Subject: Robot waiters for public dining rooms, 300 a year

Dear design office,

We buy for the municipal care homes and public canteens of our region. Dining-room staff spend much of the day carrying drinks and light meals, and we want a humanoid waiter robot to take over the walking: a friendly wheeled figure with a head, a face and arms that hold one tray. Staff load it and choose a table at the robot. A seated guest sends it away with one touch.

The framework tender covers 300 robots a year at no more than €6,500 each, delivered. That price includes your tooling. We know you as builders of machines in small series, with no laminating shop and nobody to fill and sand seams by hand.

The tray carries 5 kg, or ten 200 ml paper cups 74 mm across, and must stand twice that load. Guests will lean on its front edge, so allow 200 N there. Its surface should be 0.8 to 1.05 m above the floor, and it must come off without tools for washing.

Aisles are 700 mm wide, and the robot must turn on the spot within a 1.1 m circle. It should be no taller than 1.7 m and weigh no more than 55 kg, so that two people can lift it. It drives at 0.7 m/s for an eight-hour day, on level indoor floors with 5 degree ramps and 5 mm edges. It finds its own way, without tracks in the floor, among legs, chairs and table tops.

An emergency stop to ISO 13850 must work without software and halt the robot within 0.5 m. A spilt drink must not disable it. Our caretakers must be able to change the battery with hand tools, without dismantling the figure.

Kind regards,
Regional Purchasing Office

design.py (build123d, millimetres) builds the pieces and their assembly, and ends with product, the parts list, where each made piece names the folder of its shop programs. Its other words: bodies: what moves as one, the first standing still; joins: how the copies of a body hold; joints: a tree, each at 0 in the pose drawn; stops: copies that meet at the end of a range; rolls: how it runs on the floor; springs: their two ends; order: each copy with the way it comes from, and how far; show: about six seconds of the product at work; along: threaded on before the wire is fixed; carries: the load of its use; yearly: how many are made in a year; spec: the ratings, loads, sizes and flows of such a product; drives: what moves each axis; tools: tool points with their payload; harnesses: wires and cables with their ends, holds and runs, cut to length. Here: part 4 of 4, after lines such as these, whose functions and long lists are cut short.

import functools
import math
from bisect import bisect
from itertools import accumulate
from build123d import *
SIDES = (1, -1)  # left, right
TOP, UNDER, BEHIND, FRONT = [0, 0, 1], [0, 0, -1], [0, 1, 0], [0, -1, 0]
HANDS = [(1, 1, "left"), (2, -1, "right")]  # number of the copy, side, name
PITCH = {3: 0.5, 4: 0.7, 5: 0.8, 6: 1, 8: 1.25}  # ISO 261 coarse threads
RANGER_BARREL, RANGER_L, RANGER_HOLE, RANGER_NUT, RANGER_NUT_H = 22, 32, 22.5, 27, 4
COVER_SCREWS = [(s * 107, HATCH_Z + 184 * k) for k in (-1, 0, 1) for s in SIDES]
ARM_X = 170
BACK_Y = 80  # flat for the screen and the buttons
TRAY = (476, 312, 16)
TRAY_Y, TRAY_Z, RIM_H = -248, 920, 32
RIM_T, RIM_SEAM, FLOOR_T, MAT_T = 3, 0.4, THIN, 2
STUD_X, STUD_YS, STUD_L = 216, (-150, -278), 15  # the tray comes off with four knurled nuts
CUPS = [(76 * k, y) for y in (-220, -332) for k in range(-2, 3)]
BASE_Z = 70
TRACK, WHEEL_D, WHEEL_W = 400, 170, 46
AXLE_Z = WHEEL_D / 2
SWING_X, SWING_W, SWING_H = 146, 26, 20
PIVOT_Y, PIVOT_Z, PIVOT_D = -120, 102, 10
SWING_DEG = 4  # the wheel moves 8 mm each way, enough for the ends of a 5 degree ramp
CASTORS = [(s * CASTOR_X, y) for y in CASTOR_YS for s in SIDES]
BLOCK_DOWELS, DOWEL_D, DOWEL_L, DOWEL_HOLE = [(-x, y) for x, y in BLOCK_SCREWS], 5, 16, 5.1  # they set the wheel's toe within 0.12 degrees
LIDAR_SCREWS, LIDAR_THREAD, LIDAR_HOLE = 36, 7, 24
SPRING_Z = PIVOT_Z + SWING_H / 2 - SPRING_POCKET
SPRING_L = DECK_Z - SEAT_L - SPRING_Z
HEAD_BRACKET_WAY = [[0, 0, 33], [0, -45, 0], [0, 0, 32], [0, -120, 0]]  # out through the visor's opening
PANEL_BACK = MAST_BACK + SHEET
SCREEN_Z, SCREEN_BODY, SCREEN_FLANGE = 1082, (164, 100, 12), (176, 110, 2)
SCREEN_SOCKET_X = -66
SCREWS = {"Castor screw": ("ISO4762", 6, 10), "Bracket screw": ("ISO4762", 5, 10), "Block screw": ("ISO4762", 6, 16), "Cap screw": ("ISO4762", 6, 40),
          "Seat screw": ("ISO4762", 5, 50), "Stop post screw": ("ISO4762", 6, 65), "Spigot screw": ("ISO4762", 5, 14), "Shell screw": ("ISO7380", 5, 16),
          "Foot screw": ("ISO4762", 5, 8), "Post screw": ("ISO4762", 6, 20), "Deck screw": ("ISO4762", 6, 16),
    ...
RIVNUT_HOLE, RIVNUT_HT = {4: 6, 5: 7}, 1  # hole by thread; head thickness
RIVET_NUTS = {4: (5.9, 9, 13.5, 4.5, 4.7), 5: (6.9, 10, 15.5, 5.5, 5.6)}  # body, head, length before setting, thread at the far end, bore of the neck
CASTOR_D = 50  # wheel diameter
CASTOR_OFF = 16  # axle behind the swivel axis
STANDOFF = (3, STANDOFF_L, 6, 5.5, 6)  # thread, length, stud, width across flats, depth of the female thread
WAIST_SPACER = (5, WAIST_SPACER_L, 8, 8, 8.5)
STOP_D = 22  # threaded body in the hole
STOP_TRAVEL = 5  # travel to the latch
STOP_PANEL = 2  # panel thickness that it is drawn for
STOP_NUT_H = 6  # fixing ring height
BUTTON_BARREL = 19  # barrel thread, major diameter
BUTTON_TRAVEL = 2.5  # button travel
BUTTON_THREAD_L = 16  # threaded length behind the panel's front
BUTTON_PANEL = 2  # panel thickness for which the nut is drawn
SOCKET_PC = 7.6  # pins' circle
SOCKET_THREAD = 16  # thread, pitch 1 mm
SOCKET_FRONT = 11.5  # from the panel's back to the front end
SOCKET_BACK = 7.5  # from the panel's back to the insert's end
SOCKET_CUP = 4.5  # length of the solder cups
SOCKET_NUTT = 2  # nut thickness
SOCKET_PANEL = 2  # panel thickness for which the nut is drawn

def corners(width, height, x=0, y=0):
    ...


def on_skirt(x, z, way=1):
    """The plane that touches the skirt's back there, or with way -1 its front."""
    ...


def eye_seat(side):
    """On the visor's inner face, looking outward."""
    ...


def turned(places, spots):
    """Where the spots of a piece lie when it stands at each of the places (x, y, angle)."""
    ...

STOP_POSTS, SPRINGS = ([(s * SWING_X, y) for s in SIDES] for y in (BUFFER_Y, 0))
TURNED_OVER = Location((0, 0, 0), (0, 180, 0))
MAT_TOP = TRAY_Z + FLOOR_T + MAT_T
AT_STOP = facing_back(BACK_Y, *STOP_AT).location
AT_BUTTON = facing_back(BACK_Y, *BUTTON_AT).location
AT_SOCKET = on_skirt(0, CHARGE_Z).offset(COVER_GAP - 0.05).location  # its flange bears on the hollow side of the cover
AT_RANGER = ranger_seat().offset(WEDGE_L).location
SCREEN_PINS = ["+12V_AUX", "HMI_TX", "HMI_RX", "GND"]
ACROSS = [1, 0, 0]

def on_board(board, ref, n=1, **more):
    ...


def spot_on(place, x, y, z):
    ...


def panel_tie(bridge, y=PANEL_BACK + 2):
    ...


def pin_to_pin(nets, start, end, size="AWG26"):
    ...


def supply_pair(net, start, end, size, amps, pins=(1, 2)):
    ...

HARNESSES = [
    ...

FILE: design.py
    {"name": "Screen", "after": "Shell screw-2",
     "ends": {"torso": on_board("Torso", "J4"), "screen": {"on": "Touch screen-1", "by": "JST PH 4", "at": [SCREEN_SOCKET_X, BACK_Y - SCREEN_BODY[2], SCREEN_Z], "out": FRONT, "row": ACROSS}},
     "runs": [["torso", 160, [-40, 58, 1062], [-90, 50, 1058], [-88, 42, 1080], "screen"]], "wires": pin_to_pin(SCREEN_PINS, "torso", "screen")},
    {"name": "Charge lead", "after": "Charge socket nut-1",
     "ends": {"power": on_board("Power", "J3"),
              "socket": {"on": "Charge socket pins-1", "by": "solder", "at": spot_on(AT_SOCKET, 0, 0, -SOCKET_BACK - SOCKET_CUP), "out": list(-Plane(AT_SOCKET).z_dir),
                         "pins": {pin: spot_on(AT_SOCKET, x, y, -SOCKET_BACK - SOCKET_CUP) for pin, (x, y) in zip("123", turned([(0, 0, a) for a in (30, -90, 150)], [(SOCKET_PC / 2, 0)]))}}},
     "holds": {"panel": panel_tie("charge", PANEL_BACK + 3)},
     "runs": [["power", 105, [-98, 76, 352], [-118, 52, 356], "panel", 290, [-120, 62, 296], [-90, 108, 326], [-35, 120, 326], [-3, 137, 274], "socket"]],
     "wires": [*supply_pair("CHARGE", "power", "socket", "AWG18", 3, (1, 3)), ["INHIBIT", "power.2", "socket.2", "AWG22 blue"]]},
]


# ---------------------------------------------------------------- Product

CASTOR_NAMES = ["front left", "front right", "rear left", "rear right"]
ALUMINIUM, BENDING_ALUMINIUM, STEEL, STAINLESS = "aluminium 6061-T6", "aluminium 5052-H32", "mild steel S235", "stainless steel 304"
WHITE, FRAME_BLACK = "white paint", "black paint"
KEY_PLATES = ["Key plate-1", "Right key plate-1"]


def copies(name, count, first=1):
    return [f"{name}-{n}" for n in range(first, first + count)]


def put(names, way, travel):
    return {"put": [names] if isinstance(names, str) else names, "from": list(way), "travel": travel}


def group(name, first, *steps):
    return {"group": name, "steps": [{"put": [first]}, *steps]}


def made(material, finish, *names):
    return {name: {"folder": name.lower().replace(" ", "_"), "material": material, "finish": finish} for name in names}


def unit(bought, parts):
    """parts: name: material, finish, grams, threads."""
    return {name: {"bought": bought, "material": material, "finish": finish, "grams": grams, "threads": threads} for name, (material, finish, grams, *threads) in parts.items()}


def thread(male, d, start, end, pitch=None, at=(0, 0)):
    return {"male": male, "d": d, "pitch": pitch or PITCH[d], "from": [*at, start], "to": [*at, end]}


def standoff_unit(name, grams, d, length, stud, across, depth):
    return unit(f"male-female hexagon standoff M{d} x {length} + {stud}, {across} across flats, brass",
                {name: ("brass", "brass", grams, thread(True, d, -1.5 * PITCH[d], -stud), thread(False, d, length, length - depth))})


def rivet_nut_unit(name, grams, d):
    _, _, length, threaded, _ = RIVET_NUTS[d]
    return unit(f"blind rivet nut M{d}, flat head, sheet 3-5.5, steel",
                {name: ("zinc steel", "zinc steel", grams, thread(False, d, RIVNUT_HT - length + threaded, RIVNUT_HT - length))})


def outward(place):
    return list(Plane(place).z_dir)


PIECES = {
    **made(ALUMINIUM, "aluminium", "Key plate", "Right key plate", "Pivot block", "Swing arm", "Axle cap", "Stop post", "Deck post", "Tray spacer",
           "Spring seat", "Hem sleeve", "Cover sleeve", "Bezel sleeve"),
    **made(BENDING_ALUMINIUM, "aluminium", "Lidar stand", "Board panel"),
    **made(STEEL, "zinc steel", "Base plate", "Skirt bracket", "Battery clip", "Battery strap", "Deck", "Tube washer", "Head bracket"),
    **made(STEEL, FRAME_BLACK, "Mast foot", "Upright", "Rung", "Waist ring", "Mast head", "Shoulder bar", "Yoke plate", "Arm core", "Palm boss", "Neck post", "Neck flange",
           "Neck spigot", "Throat pillar", "Back pillar"),
    **made(STAINLESS, "stainless steel", "Pivot pin", "Tray band"),
    **made("spring steel", "zinc steel", "Wheel spring"),
    **made(BENDING_ALUMINIUM, "#38383a paint", "Tray floor", "Tray rim"),
    **made("rubber", "black rubber", "Buffer", "Socket gasket", "Tray mat"),
    **made("foam", "black foam", "Strap pad", "Clip pad", "Hand seal", "Screen gasket"),
    **made("PA6", WHITE, "Skirt", "Torso", "Back shell", "Head"),
    **made("ABS", WHITE, "Service cover", "Ear cap"),
    **made("ABS", "white plastic", "Ranger wedge"),
    **made("ABS", "black plastic", "Bezel", "Key back", "Lead tube", "Vent louvre"),
    **made("ABS", "grey plastic", "Key case"),
    **made("acrylic", "#0b0b0e plastic", "Visor", "Key face", "Key pad"),
    **made("acrylic", "#3d4dff plastic", "Key ring"),
    **made("acrylic", "#e6f0ff plastic", "Eye lens"),
    **made("FR4", "green plastic", "Power board", "Control board", "Torso board", "Eye board", "Key board"),
    **{name: {"bought": f"{standard} {'' if standard == 'TAPPING' else 'M'}{d}x{length}"} for name, (standard, d, length) in SCREWS.items()},
    "Mast nut": {"bought": "ISO7040 M8"}, "Panel nut": {"bought": "ISO7040 M5"}, "Wave washer": {"bought": "DIN137 M10"},
    "Dowel": {"bought": f"ISO2338 {DOWEL_D}x{DOWEL_L}"}, "Tray stud": {"bought": f"STUD M5x{STUD_L}"}, "Tray nut": {"bought": "DIN466 M5", "finish": "blackened steel"},
    **unit("heavy washer DIN 7349 M5, 15 x 2, zinc steel", {"Shell washer": ("mild steel", "zinc steel", 2.42)}),
    **unit("large or penny washer M5, 20 x 1.2, zinc steel", {"Tray washer": ("mild steel", "zinc steel", 2.75)}),
    **unit("brushless hub motor 24 V 150 W, 170 x 46 solid tyre, 16 axle with flat, two sealed ball bearings, Hall sensors and 1024-line encoder", {
        "Hub motor stator": ("steel", "steel", 1500), "Hub motor rotor": ("aluminium", "black paint", 1100), "Tyre": ("rubber", "black rubber", 400)}),
    **unit("short-trail swivel castor for mobile robots, top plate 60 x 60, 50 x 20 rubber, trail 16, 40 kg", {
        "Castor plate": ("zinc steel", "zinc steel", 86), "Castor fork": ("zinc steel", "zinc steel", 93), "Castor wheel": ("rubber", "grey", 33)}),
    **unit("flanged plain bush 10 x 12 x 10, flange 18, plastic", {"Bush": ("filled pa6 with solid lubricant", "dark grey plastic", 0.71)}),
    **unit("shaft circlip DIN 471 10 x 1, groove 9.6 x 1.1", {"Circlip": ("spring steel", "blackened spring steel", 0.43)}),
    **unit("quick-fit rubber grommet for a 25 mm hole, 25 x 19, 4.8 mm panel", {"Grommet": ("rubber", "black rubber", 3.7)}),
    **unit("self-adhesive sealing strip 6 x 4, soft semi-closed-cell EPDM foam, 1260 long", {"Cover seal": ("foam", "black foam", 3)}),
    **unit("self-adhesive edge guard profile 5 x 9.5, grey EPDM, 360 long", {"Hem strip": ("rubber", "grey", 16)}),
    **rivet_nut_unit("Rivet nut", 2.2, 5), **rivet_nut_unit("Small rivet nut", 1.6, 4),
    **standoff_unit("Standoff", 1.8, *STANDOFF), **standoff_unit("Waist spacer", 4.64, *WAIST_SPACER),
    **unit("lithium-ion battery pack 25.9 V 30 Ah with protection board, thermistor, 20 A fuse and lead", {"Battery": ("ABS", "#2457a8 plastic", 4000)}),
    **unit("360 degree lidar 25 m, 5 V 2.5 W, USB-C", {
        "Lidar": ("ABS", "black plastic", 190, *(thread(False, 3, 0, LIDAR_THREAD, at=spot) for spot in corners(LIDAR_SCREWS, LIDAR_SCREWS)))}),
    **unit("infrared time-of-flight range sensor, 8 x 8 zones over 45 degrees, 4 m, M22 x 1 thread, 5 V 0.5 W, CAN, with lead", {
        "Ranger body": ("aluminium", "aluminium", 24, thread(True, RANGER_BARREL, 0, -RANGER_L, 1)), "Ranger window": ("PC", "#0b0b0e plastic", 0.6),
        "Ranger nut": ("nickel brass", "nickel", 8, thread(False, RANGER_BARREL, 0, -RANGER_NUT_H, 1))}),
    **unit("two-axis servo driver for hub motors, 24 V, 2 x 15 A, CAN, hardware enable input", {"Motor driver": ("aluminium", "black paint", 430)}),
    **unit("fanless industrial computer 12 V 20 W", {"Computer": ("aluminium", "dark grey paint", 900)}),
    **unit("wireless router 12 V 4 W", {"Router": ("ABS", "light grey plastic", 160)}),
    **unit("7 inch serial touch screen 12 V 3 W", {"Touch screen": ("glass", "#101418 plastic", 260)}),
    **unit("full-range loudspeaker 66 x 66 x 33, 8 ohm, 5 W", {
        "Speaker frame": ("zinc steel", "zinc steel", 88), "Speaker magnet": ("hard ferrite", "black ferrite", 47),
        "Speaker cone": ("paper", "black paper", 2.2), "Speaker terminals": ("tinned brass on fibre board", "tin", 0.5)}),
    **unit("emergency stop button 22 mm, 40 mm head, twist release, 2 NC", {
        "Stop button body": ("pa6", "black plastic", 14, thread(True, STOP_D, -13, -0.5, 1.5)), "Stop button head": ("pa6", "red plastic", 14),
        "Stop button nut": ("pa6", "grey plastic", 4, thread(False, STOP_D, -STOP_PANEL - STOP_NUT_H, -STOP_PANEL, 1.5)), "Stop button contacts": ("pa6", "grey plastic", 28)}),
    **unit("panel push button 19 mm, latching, flush, 5 A, lit 12 V", {
        "Power button body": (STAINLESS, "stainless steel", 21.6, thread(True, BUTTON_BARREL, 0, -BUTTON_THREAD_L, 1)), "Power button cap": (STAINLESS, "stainless steel", 3.6),
        "Power button nut": ("nickel brass", "nickel", 4.2, thread(False, BUTTON_BARREL, -BUTTON_PANEL, -BUTTON_PANEL - 3, 1))}),
    **unit("GX aviation connector, 16 mm panel socket, 3 pins, 125 V, 7 A", {
        "Charge socket shell": ("zinc alloy, nickel plated", "nickel", 9.6, thread(True, SOCKET_THREAD, 0, SOCKET_FRONT, 1)),
        "Charge socket insert": ("phenolic", "black plastic", 1.2), "Charge socket pins": ("brass, silver plated", "brass", 1.4),
        "Charge socket nut": ("brass, nickel plated", "nickel", 1.4, thread(False, SOCKET_THREAD, SOCKET_PANEL, SOCKET_PANEL + SOCKET_NUTT, 1))}),
    **unit("silk neck scarf 500 x 500", {"Scarf": ("fabric", "#5a1a2c fabric", 25)}),
    "Cup": {"bought": "paper cup 200 ml", "material": "paper", "finish": "white paper", "grams": 6, "prop": True},
}
for springy in ("Circlip", "Speaker cone"):
    PIECES[springy]["flexible"] = True


def castor_steps(n):
    return [put([f"Castor plate-{n}", f"Castor fork-{n}", f"Castor wheel-{n}"], UNDER, 80),
            *[{"put": copies("Castor screw", 4, 4 * n - 3)[k::2], "path": [[0, 0, -14], [aside, 0, 0], [0, 0, -70]]} for k, aside in enumerate((-10, 10))]]


def drive_steps(n, s, hand):
    """One swing arm with its wheel and stop."""
    return [
        group(f"{hand} arm", f"Swing arm-{n}", put(f"Bush-{2 * n - 1}", [1, 0, 0], 20), put(f"Bush-{2 * n}", [-1, 0, 0], 20)),
        put(f"Buffer-{n}", TOP, 50), put(f"@{hand} arm", TOP, 150), put(f"Pivot pin-{n}", [s, 0, 0], 150),
        put(f"Circlip-{2 * n - 1}", [1, 0, 0], 20), put(f"Circlip-{2 * n}", [-1, 0, 0], 20),
        group(f"{hand} stop", f"Stop post-{n}", put(f"Buffer-{n + 2}", UNDER, 60)), put(f"@{hand} stop", TOP, 80), put(f"Stop post screw-{n}", TOP, 80),
        put([f"Hub motor stator-{n}", f"Hub motor rotor-{n}", f"Tyre-{n}"], [s, 0, 0], 120),
        put(f"Axle cap-{n}", UNDER, 100), put(copies("Cap screw", 4, 4 * n - 3), UNDER, 110)]


def key_steps(n, s, hand):
    """One wrist key on its plate."""
    outside, inside = [s, 0, 0], [-s, 0, 0]
    return [
        group(f"{hand} key back", f"Key back-{n}", put(f"Lead tube-{n}", outside, 50)),
        group(f"{hand} key", f"Key face-{n}", put(f"Key board-{n}", inside, 20), put(f"Key ring-{n}", outside, 10), put(f"Key pad-{n}", outside, 10),
              put(f"Key case-{n}", inside, 30), put(f"@{hand} key back", inside, 20), put(copies("Key back screw", 4, 4 * n - 3), inside, 60),
              put(KEY_PLATES[n - 1], TOP, 20), put(copies("Key top screw", 2, 2 * n - 1), TOP, 20)),
        put(f"Hand seal-{n + 4}", outside, 20), put(f"@{hand} key", outside, 150), put(copies("Palm screw", 2, 2 * n - 1), TOP, 50)]


def at_cover_screws(name):
    return [put(f"{name}-{n}", on_skirt(*spot).z_dir, 30) for n, spot in enumerate(COVER_SCREWS, 1)]


ORDER = [
    {"put": ["Base plate-1"]},
    put(copies("Dowel", 4), TOP, 20), *[step for n in range(1, 5) for step in castor_steps(n)],
    put(copies("Skirt bracket", 6), UNDER, 80), put(copies("Bracket screw", 12), UNDER, 90),
    put(copies("Pivot block", 2), TOP, 50), put(copies("Block screw", 4), TOP, 50),
    *[step for hand in HANDS for step in drive_steps(*hand)],
    group("lidar", "Lidar-1", put(copies("Standoff", 4, 17), UNDER, 20), put("Lidar stand-1", UNDER, 20), put(copies("Lidar screw", 4), UNDER, 80)), put("@lidar", TOP, 120),
    *[group(f"clip {n}", f"Battery clip-{n}", put(f"Clip pad-{n}", FRONT if n < 3 else BEHIND, 20)) for n in range(1, 5)],
    *[group(f"strap {n}", f"Battery strap-{n}", put(copies("Strap pad", 3, 3 * n - 2), UNDER, 110)) for n in (1, 2)],
    *[put(name, TOP, 120) for name in ("@clip 3", "@clip 4", "@strap 1", "@strap 2")],
    put(copies("Foot screw", 4) + copies("Foot screw", 6, 7), TOP, 120),
    put(copies("Deck post", 4), TOP, 120), put(copies("Post screw", 4), UNDER, 100),
    group("mast", "Mast foot-1", put(copies("Upright", 2), TOP, 30), put("Rung-1", FRONT, 80), put("Waist ring-1", TOP, 240), put("Mast head-1", FRONT, 100),
          put("Deck-1", UNDER, 30), put(copies("Mast bolt", 4), TOP, 40), put(copies("Mast nut", 4), UNDER, 30), put(copies("Grommet", 4), TOP, 30),
          put(copies("Spring seat", 2), UNDER, 30), put(copies("Seat screw", 2), UNDER, 60)),
    put(copies("Wheel spring", 2), TOP, 90), put("@mast", TOP, 50), put(copies("Deck screw", 4), TOP, 40),
    put(["Motor driver-1", "Computer-1", "Router-1"], TOP, 40), put(copies("Unit screw", 8), TOP, 140),
    group("panel", "Board panel-1", *[put([f"Speaker {part}-{n}" for part in ("frame", "magnet", "cone", "terminals")], BEHIND, 50) for n in (1, 2)],
          put(copies("Speaker screw", 8), BEHIND, 20), put(copies("Standoff", 8), BEHIND, 20),
          put(["Power board-1", "Control board-1"], BEHIND, 30), put(copies("Board screw", 8), BEHIND, 40)),
    put("@panel", BEHIND, 200), put(copies("Panel bolt", 4), BEHIND, 80), put(copies("Tube washer", 4), FRONT, 30), put(copies("Panel nut", 4), FRONT, 30),
    group("skirt", "Skirt-1", put(copies("Rivet nut", 6), UNDER, 30), put("Hem strip-1", UNDER, 30), *at_cover_screws("Small rivet nut"), put("Cover seal-1", BEHIND, 100),
          put("Ranger wedge-1", outward(AT_RANGER), 40), put(["Ranger body-1", "Ranger window-1"], outward(AT_RANGER), 40),
          *[put(name, outward(AT_RANGER * TURNED_OVER), 40) for name in ("Ranger wedge-2", "Ranger nut-1")]),
    {"put": ["@skirt"], "path": [[0, 0, 500], [0, -25, 0], [0, 0, 620]]},  # the lidar slot passes in front of the waist ring
    *[put(copies(name, 6), UNDER, 60) for name in ("Wave washer", "Hem sleeve", "Hem screw")], put("Waist spacer-1", FRONT, 20), put(copies("Waist spacer", 2, 2), BEHIND, 20),
    group("yoke", "Shoulder bar-1", put("Yoke plate-1", BEHIND, 20), *[put(f"Arm core-{n}", [s, 0, 0], 30) for n, s, _ in HANDS], put(copies("Palm boss", 4), TOP, 40),
          put("Neck post-1", TOP, 20), put("Throat pillar-1", FRONT, 20), put(copies("Back pillar", 2), BEHIND, 20),
          put(copies("Standoff", 4, 9), BEHIND, 20), put("Torso board-1", BEHIND, 30), put(copies("Board screw", 4, 9), BEHIND, 30)),
    group("back", "Back shell-1", put(["Stop button body-1", "Stop button head-1"], BEHIND, 30), put("Stop button nut-1", FRONT, 50), put("Stop button contacts-1", FRONT, 50),
          put(["Power button body-1", "Power button cap-1"], BEHIND, 50), put("Power button nut-1", FRONT, 60), put(copies("Small rivet nut", 4, 7), BEHIND, 20)),
    group("bust", "Torso-1", put("@yoke", BEHIND, 340), put("Shell washer-4", FRONT, 20), put("Shell screw-1", FRONT, 30)),
    put("@bust", TOP, 300), put(copies("Yoke bolt", 4), BEHIND, 100), put("Shell washer-1", FRONT, 20), put("Waist screw-1", FRONT, 40),
    group("neck", "Neck flange-1", put("Neck spigot-1", UNDER, 20)),
    group("head", "Head-1", *[put(f"Ear cap-{n}", [s, 0, 0], 30) for n, s, _ in HANDS], {"put": ["Head bracket-1"], "path": HEAD_BRACKET_WAY},
          put("@neck", UNDER, 20), put(copies("Neck screw", 4), UNDER, 80)),
    put("@head", TOP, 80), put(copies("Spigot screw", 2), BEHIND, 40),
    put(copies("Standoff", 4, 13), FRONT, 60), put("Eye board-1", FRONT, 60), put(copies("Board screw", 4, 13), FRONT, 60),
    group("visor", "Visor-1", *[put(f"Eye lens-{n}", -eye_seat(s).z_dir, 20) for n, s, _ in HANDS]), put("@visor", FRONT, 80),
    put(copies("Hand seal", 4), TOP, 20), put(copies("Tray spacer", 4), TOP, 30),
    *[step for hand in HANDS for step in key_steps(*hand)],
    put("@back", BEHIND, 60), put(copies("Shell washer", 2, 2) + copies("Shell washer", 2, 5), BEHIND, 20), put(copies("Waist screw", 2, 2) + copies("Shell screw", 2, 2), BEHIND, 40),
    group("tray", "Tray floor-1", put(copies("Tray stud", 4), TOP, 20), put("Tray rim-1", TOP, 20), put("Tray band-1", TOP, 32)),
    {"put": ["@tray"], "path": [[0, -10, 0], [0, 0, 15], [0, -260, 0]]},
    put(copies("Tray washer", 4), UNDER, 90), put(copies("Tray nut", 4), UNDER, 90), put("Tray mat-1", TOP, 32),
    put("Touch screen-1", BEHIND, 60), group("bezel", "Bezel-1", put("Screen gasket-1", FRONT, 20)), put("@bezel", BEHIND, 60),
    put(copies("Bezel sleeve", 4), BEHIND, 60), put(copies("Bezel screw", 4), BEHIND, 60),
    # through the service opening, as when it is changed
    put("Battery-1", BEHIND, 310), put("@clip 1", BEHIND, 70), put("@clip 2", BEHIND, 70), put(copies("Foot screw", 2, 5), TOP, 200),
    group("cover", "Service cover-1", put("Vent louvre-1", FRONT, 40),
          put([f"Charge socket {part}-1" for part in ("shell", "insert", "pins")], outward(AT_SOCKET * TURNED_OVER), 40),
          put("Socket gasket-1", outward(AT_SOCKET), 30), put("Charge socket nut-1", outward(AT_SOCKET), 30)),
    put("@cover", BEHIND, 100), *at_cover_screws("Cover sleeve"), *at_cover_screws("Cover screw"),
    {"put": ["Scarf-1"], "in_place": "tied"},
    put(copies("Cup", len(CUPS)), TOP, 60),
]

WELDS = [*[(f"Upright-{n}", piece) for n in (1, 2) for piece in ("Mast foot-1", "Rung-1", "Waist ring-1", "Mast head-1")],
         *[("Shoulder bar-1", piece) for piece in ("Yoke plate-1", "Arm core-1", "Arm core-2", "Neck post-1", "Back pillar-1", "Back pillar-2")],
         ("Neck post-1", "Throat pillar-1"), ("Neck spigot-1", "Neck flange-1"),
         *[(f"Palm boss-{n}", f"Arm core-{(n + 1) // 2}") for n in range(1, 5)], ("Tray rim-1", "Tray floor-1")]

BONDS = [("Visor-1", "Head-1"),  # double-sided tape, peeled off to reach the eye board
         ("Vent louvre-1", "Service cover-1"),  # an unbroken bead of ABS cement along each blade and cheek
         ("Tray band-1", "Tray rim-1"),  # elastic transfer tape
         *[(piece, "Skirt-1") for piece in ("Cover seal-1", "Hem strip-1", "Ranger wedge-1")],
         ("Screen gasket-1", "Bezel-1"), *[(f"Strap pad-{n}", f"Battery strap-{(n + 2) // 3}") for n in range(1, 7)],
         *[(f"Clip pad-{n}", f"Battery clip-{n}") for n in range(1, 5)], *[(seal, "Torso-1") for seal in copies("Hand seal", 6)],
         *[pair for n in (1, 2) for pair in ((f"Ear cap-{n}", "Head-1"), (f"Lead tube-{n}", f"Key back-{n}"))],
         *[pair for n in (1, 2) for pair in ((f"Eye lens-{n}", "Visor-1"), (f"Buffer-{n}", "Base plate-1"), (f"Buffer-{n + 2}", f"Stop post-{n}"), (f"Key face-{n}", f"Key case-{n}"))],
         *[(f"Key {part}-{n}", f"Key board-{n}") for n in (1, 2) for part in ("face", "ring", "pad")]]

product = {
    "name": "Humanoid waiter robot",
    "yearly": 300,
    "pieces": PIECES,
    "bodies": {
        "chassis": ["Base plate-1"],
        **{f"{hand} swing arm": [f"Swing arm-{n}", f"Axle cap-{n}", f"Hub motor stator-{n}", *copies("Bush", 2, 2 * n - 1), *copies("Cap screw", 4, 4 * n - 3)]
           for n, _, hand in HANDS},
        **{f"{hand} wheel": [f"Hub motor rotor-{n}", f"Tyre-{n}"] for n, _, hand in HANDS},
        **{f"{name} {part}": [f"Castor {part}-{n}"] for n, name in enumerate(CASTOR_NAMES, 1) for part in ("fork", "wheel")},
        "stop head": ["Stop button head-1"], "power cap": ["Power button cap-1"]},
    "joins": [
        *[[*pair, "weld"] for pair in WELDS], *[[*pair, "glue"] for pair in BONDS],
        *[[f"Bush-{n}", f"Swing arm-{(n + 1) // 2}", "press"] for n in range(1, 5)],  # sold oversize for 12 H7, drawn as fitted
        *[[dowel, "Base plate-1", "press"] for dowel in copies("Dowel", 4)],  # m6 in H7
        *[[stud, "Tray floor-1", "press"] for stud in copies("Tray stud", 4)],
        *[[nut, "Skirt-1", "crimp"] for nut in copies("Rivet nut", 6)],  # its neck folds behind the hem; drawn before setting
        *[[nut, "Skirt-1" if n < len(COVER_SCREWS) else "Back shell-1", "crimp"] for n, nut in enumerate(copies("Small rivet nut", 10))],
        ["Charge socket insert-1", "Charge socket shell-1", "crimp"], ["Charge socket pins-1", "Charge socket insert-1", "press"],  # joined by their maker
        ["Scarf-1", "Torso-1", "rests"],  # cloth knotted round the neck, drawn as one solid
        ["Tray mat-1", "Tray floor-1", "rests"], *[[cup, "Tray mat-1", "rests"] for cup in copies("Cup", len(CUPS))]],
    "joints": [
        *[{"name": f"{hand} suspension", "type": "hinge", "on": "chassis", "moves": f"{hand} swing arm", "at": [s * SWING_X, PIVOT_Y, PIVOT_Z], "axis": [1, 0, 0],
           "range": [-SWING_DEG, SWING_DEG]} for _, s, hand in HANDS],
        *[{"name": f"{hand} wheel", "type": "hinge", "on": f"{hand} swing arm", "moves": f"{hand} wheel", "at": [s * TRACK / 2, 0, AXLE_Z], "axis": [1, 0, 0]} for _, s, hand in HANDS],
        *[{"name": f"{name} swivel", "type": "hinge", "on": "chassis", "moves": f"{name} fork", "at": [x, y, BASE_Z], "axis": TOP} for name, (x, y) in zip(CASTOR_NAMES, CASTORS)],
        *[{"name": f"{name} castor", "type": "hinge", "on": f"{name} fork", "moves": f"{name} wheel", "at": [x, y + CASTOR_OFF, CASTOR_D / 2], "axis": [1, 0, 0]}
          for name, (x, y) in zip(CASTOR_NAMES, CASTORS)],
        {"name": "stop button", "type": "slide", "on": "chassis", "moves": "stop head", "at": list(AT_STOP.position), "axis": FRONT, "range": [0, STOP_TRAVEL]},
        {"name": "power button", "type": "slide", "on": "chassis", "moves": "power cap", "at": list(AT_BUTTON.position), "axis": FRONT, "range": [0, BUTTON_TRAVEL]}],
    "stops": [{"joint": f"{hand} suspension", "at": end * SWING_DEG, "between": [f"Swing arm-{n}", f"Buffer-{n + 1 + end}"]} for n, _, hand in HANDS for end in SIDES],
    "springs": [{"copy": f"Wheel spring-{n}", "from": [f"{hand} swing arm", [*at, SPRING_Z]], "to": ["chassis", [*at, SPRING_Z + SPRING_L]]}
                for (n, _, hand), at in zip(HANDS, SPRINGS)],
    "drives": [{"joint": f"{hand} wheel", "by": [f"Hub motor stator-{n}", f"Hub motor rotor-{n}"], "rated": 5, "peak": 12, "speed": 474} for n, _, hand in HANDS],  # 0.7 m/s
    "rolls": {"along": FRONT, "wheels": [*[[f"{hand} wheel", f"Tyre-{n}"] for n, _, hand in HANDS], *[[f"{name} castor", f"Castor wheel-{n}"] for n, name in enumerate(CASTOR_NAMES, 1)]]},
    "tools": [{"on": "Tray floor-1", "at": [0, TRAY_Y, MAT_TOP], "payload_kg": 5}],
    "carries": [{"on": ["Tray floor-1"], "newtons": 50}],
    "harnesses": HARNESSES,
    "order": ORDER,
    "show": [{"light": True, "seconds": 0.7}, {"move": {"roll": 650}, "seconds": 2.8}, {"light": True, "seconds": 0.8}, {"move": {"roll": 1100}, "seconds": 2.4}],
    "spec": {"grams": 45000, "volts": 25.9, "watts": 60, "run_hours": 8,
             "loads": [{"on": "Tray floor-1", "newtons": 100, "way": UNDER, "at": [0, TRAY_Y, TRAY_Z + FLOOR_T]},  # twice the payload
                       {"on": "Tray rim-1", "newtons": 200, "way": UNDER, "at": [ARM_X, TRAY_Y - (TRAY[1] - RIM_T) / 2, TRAY_Z + RIM_H]}]},  # a guest leans on it
}
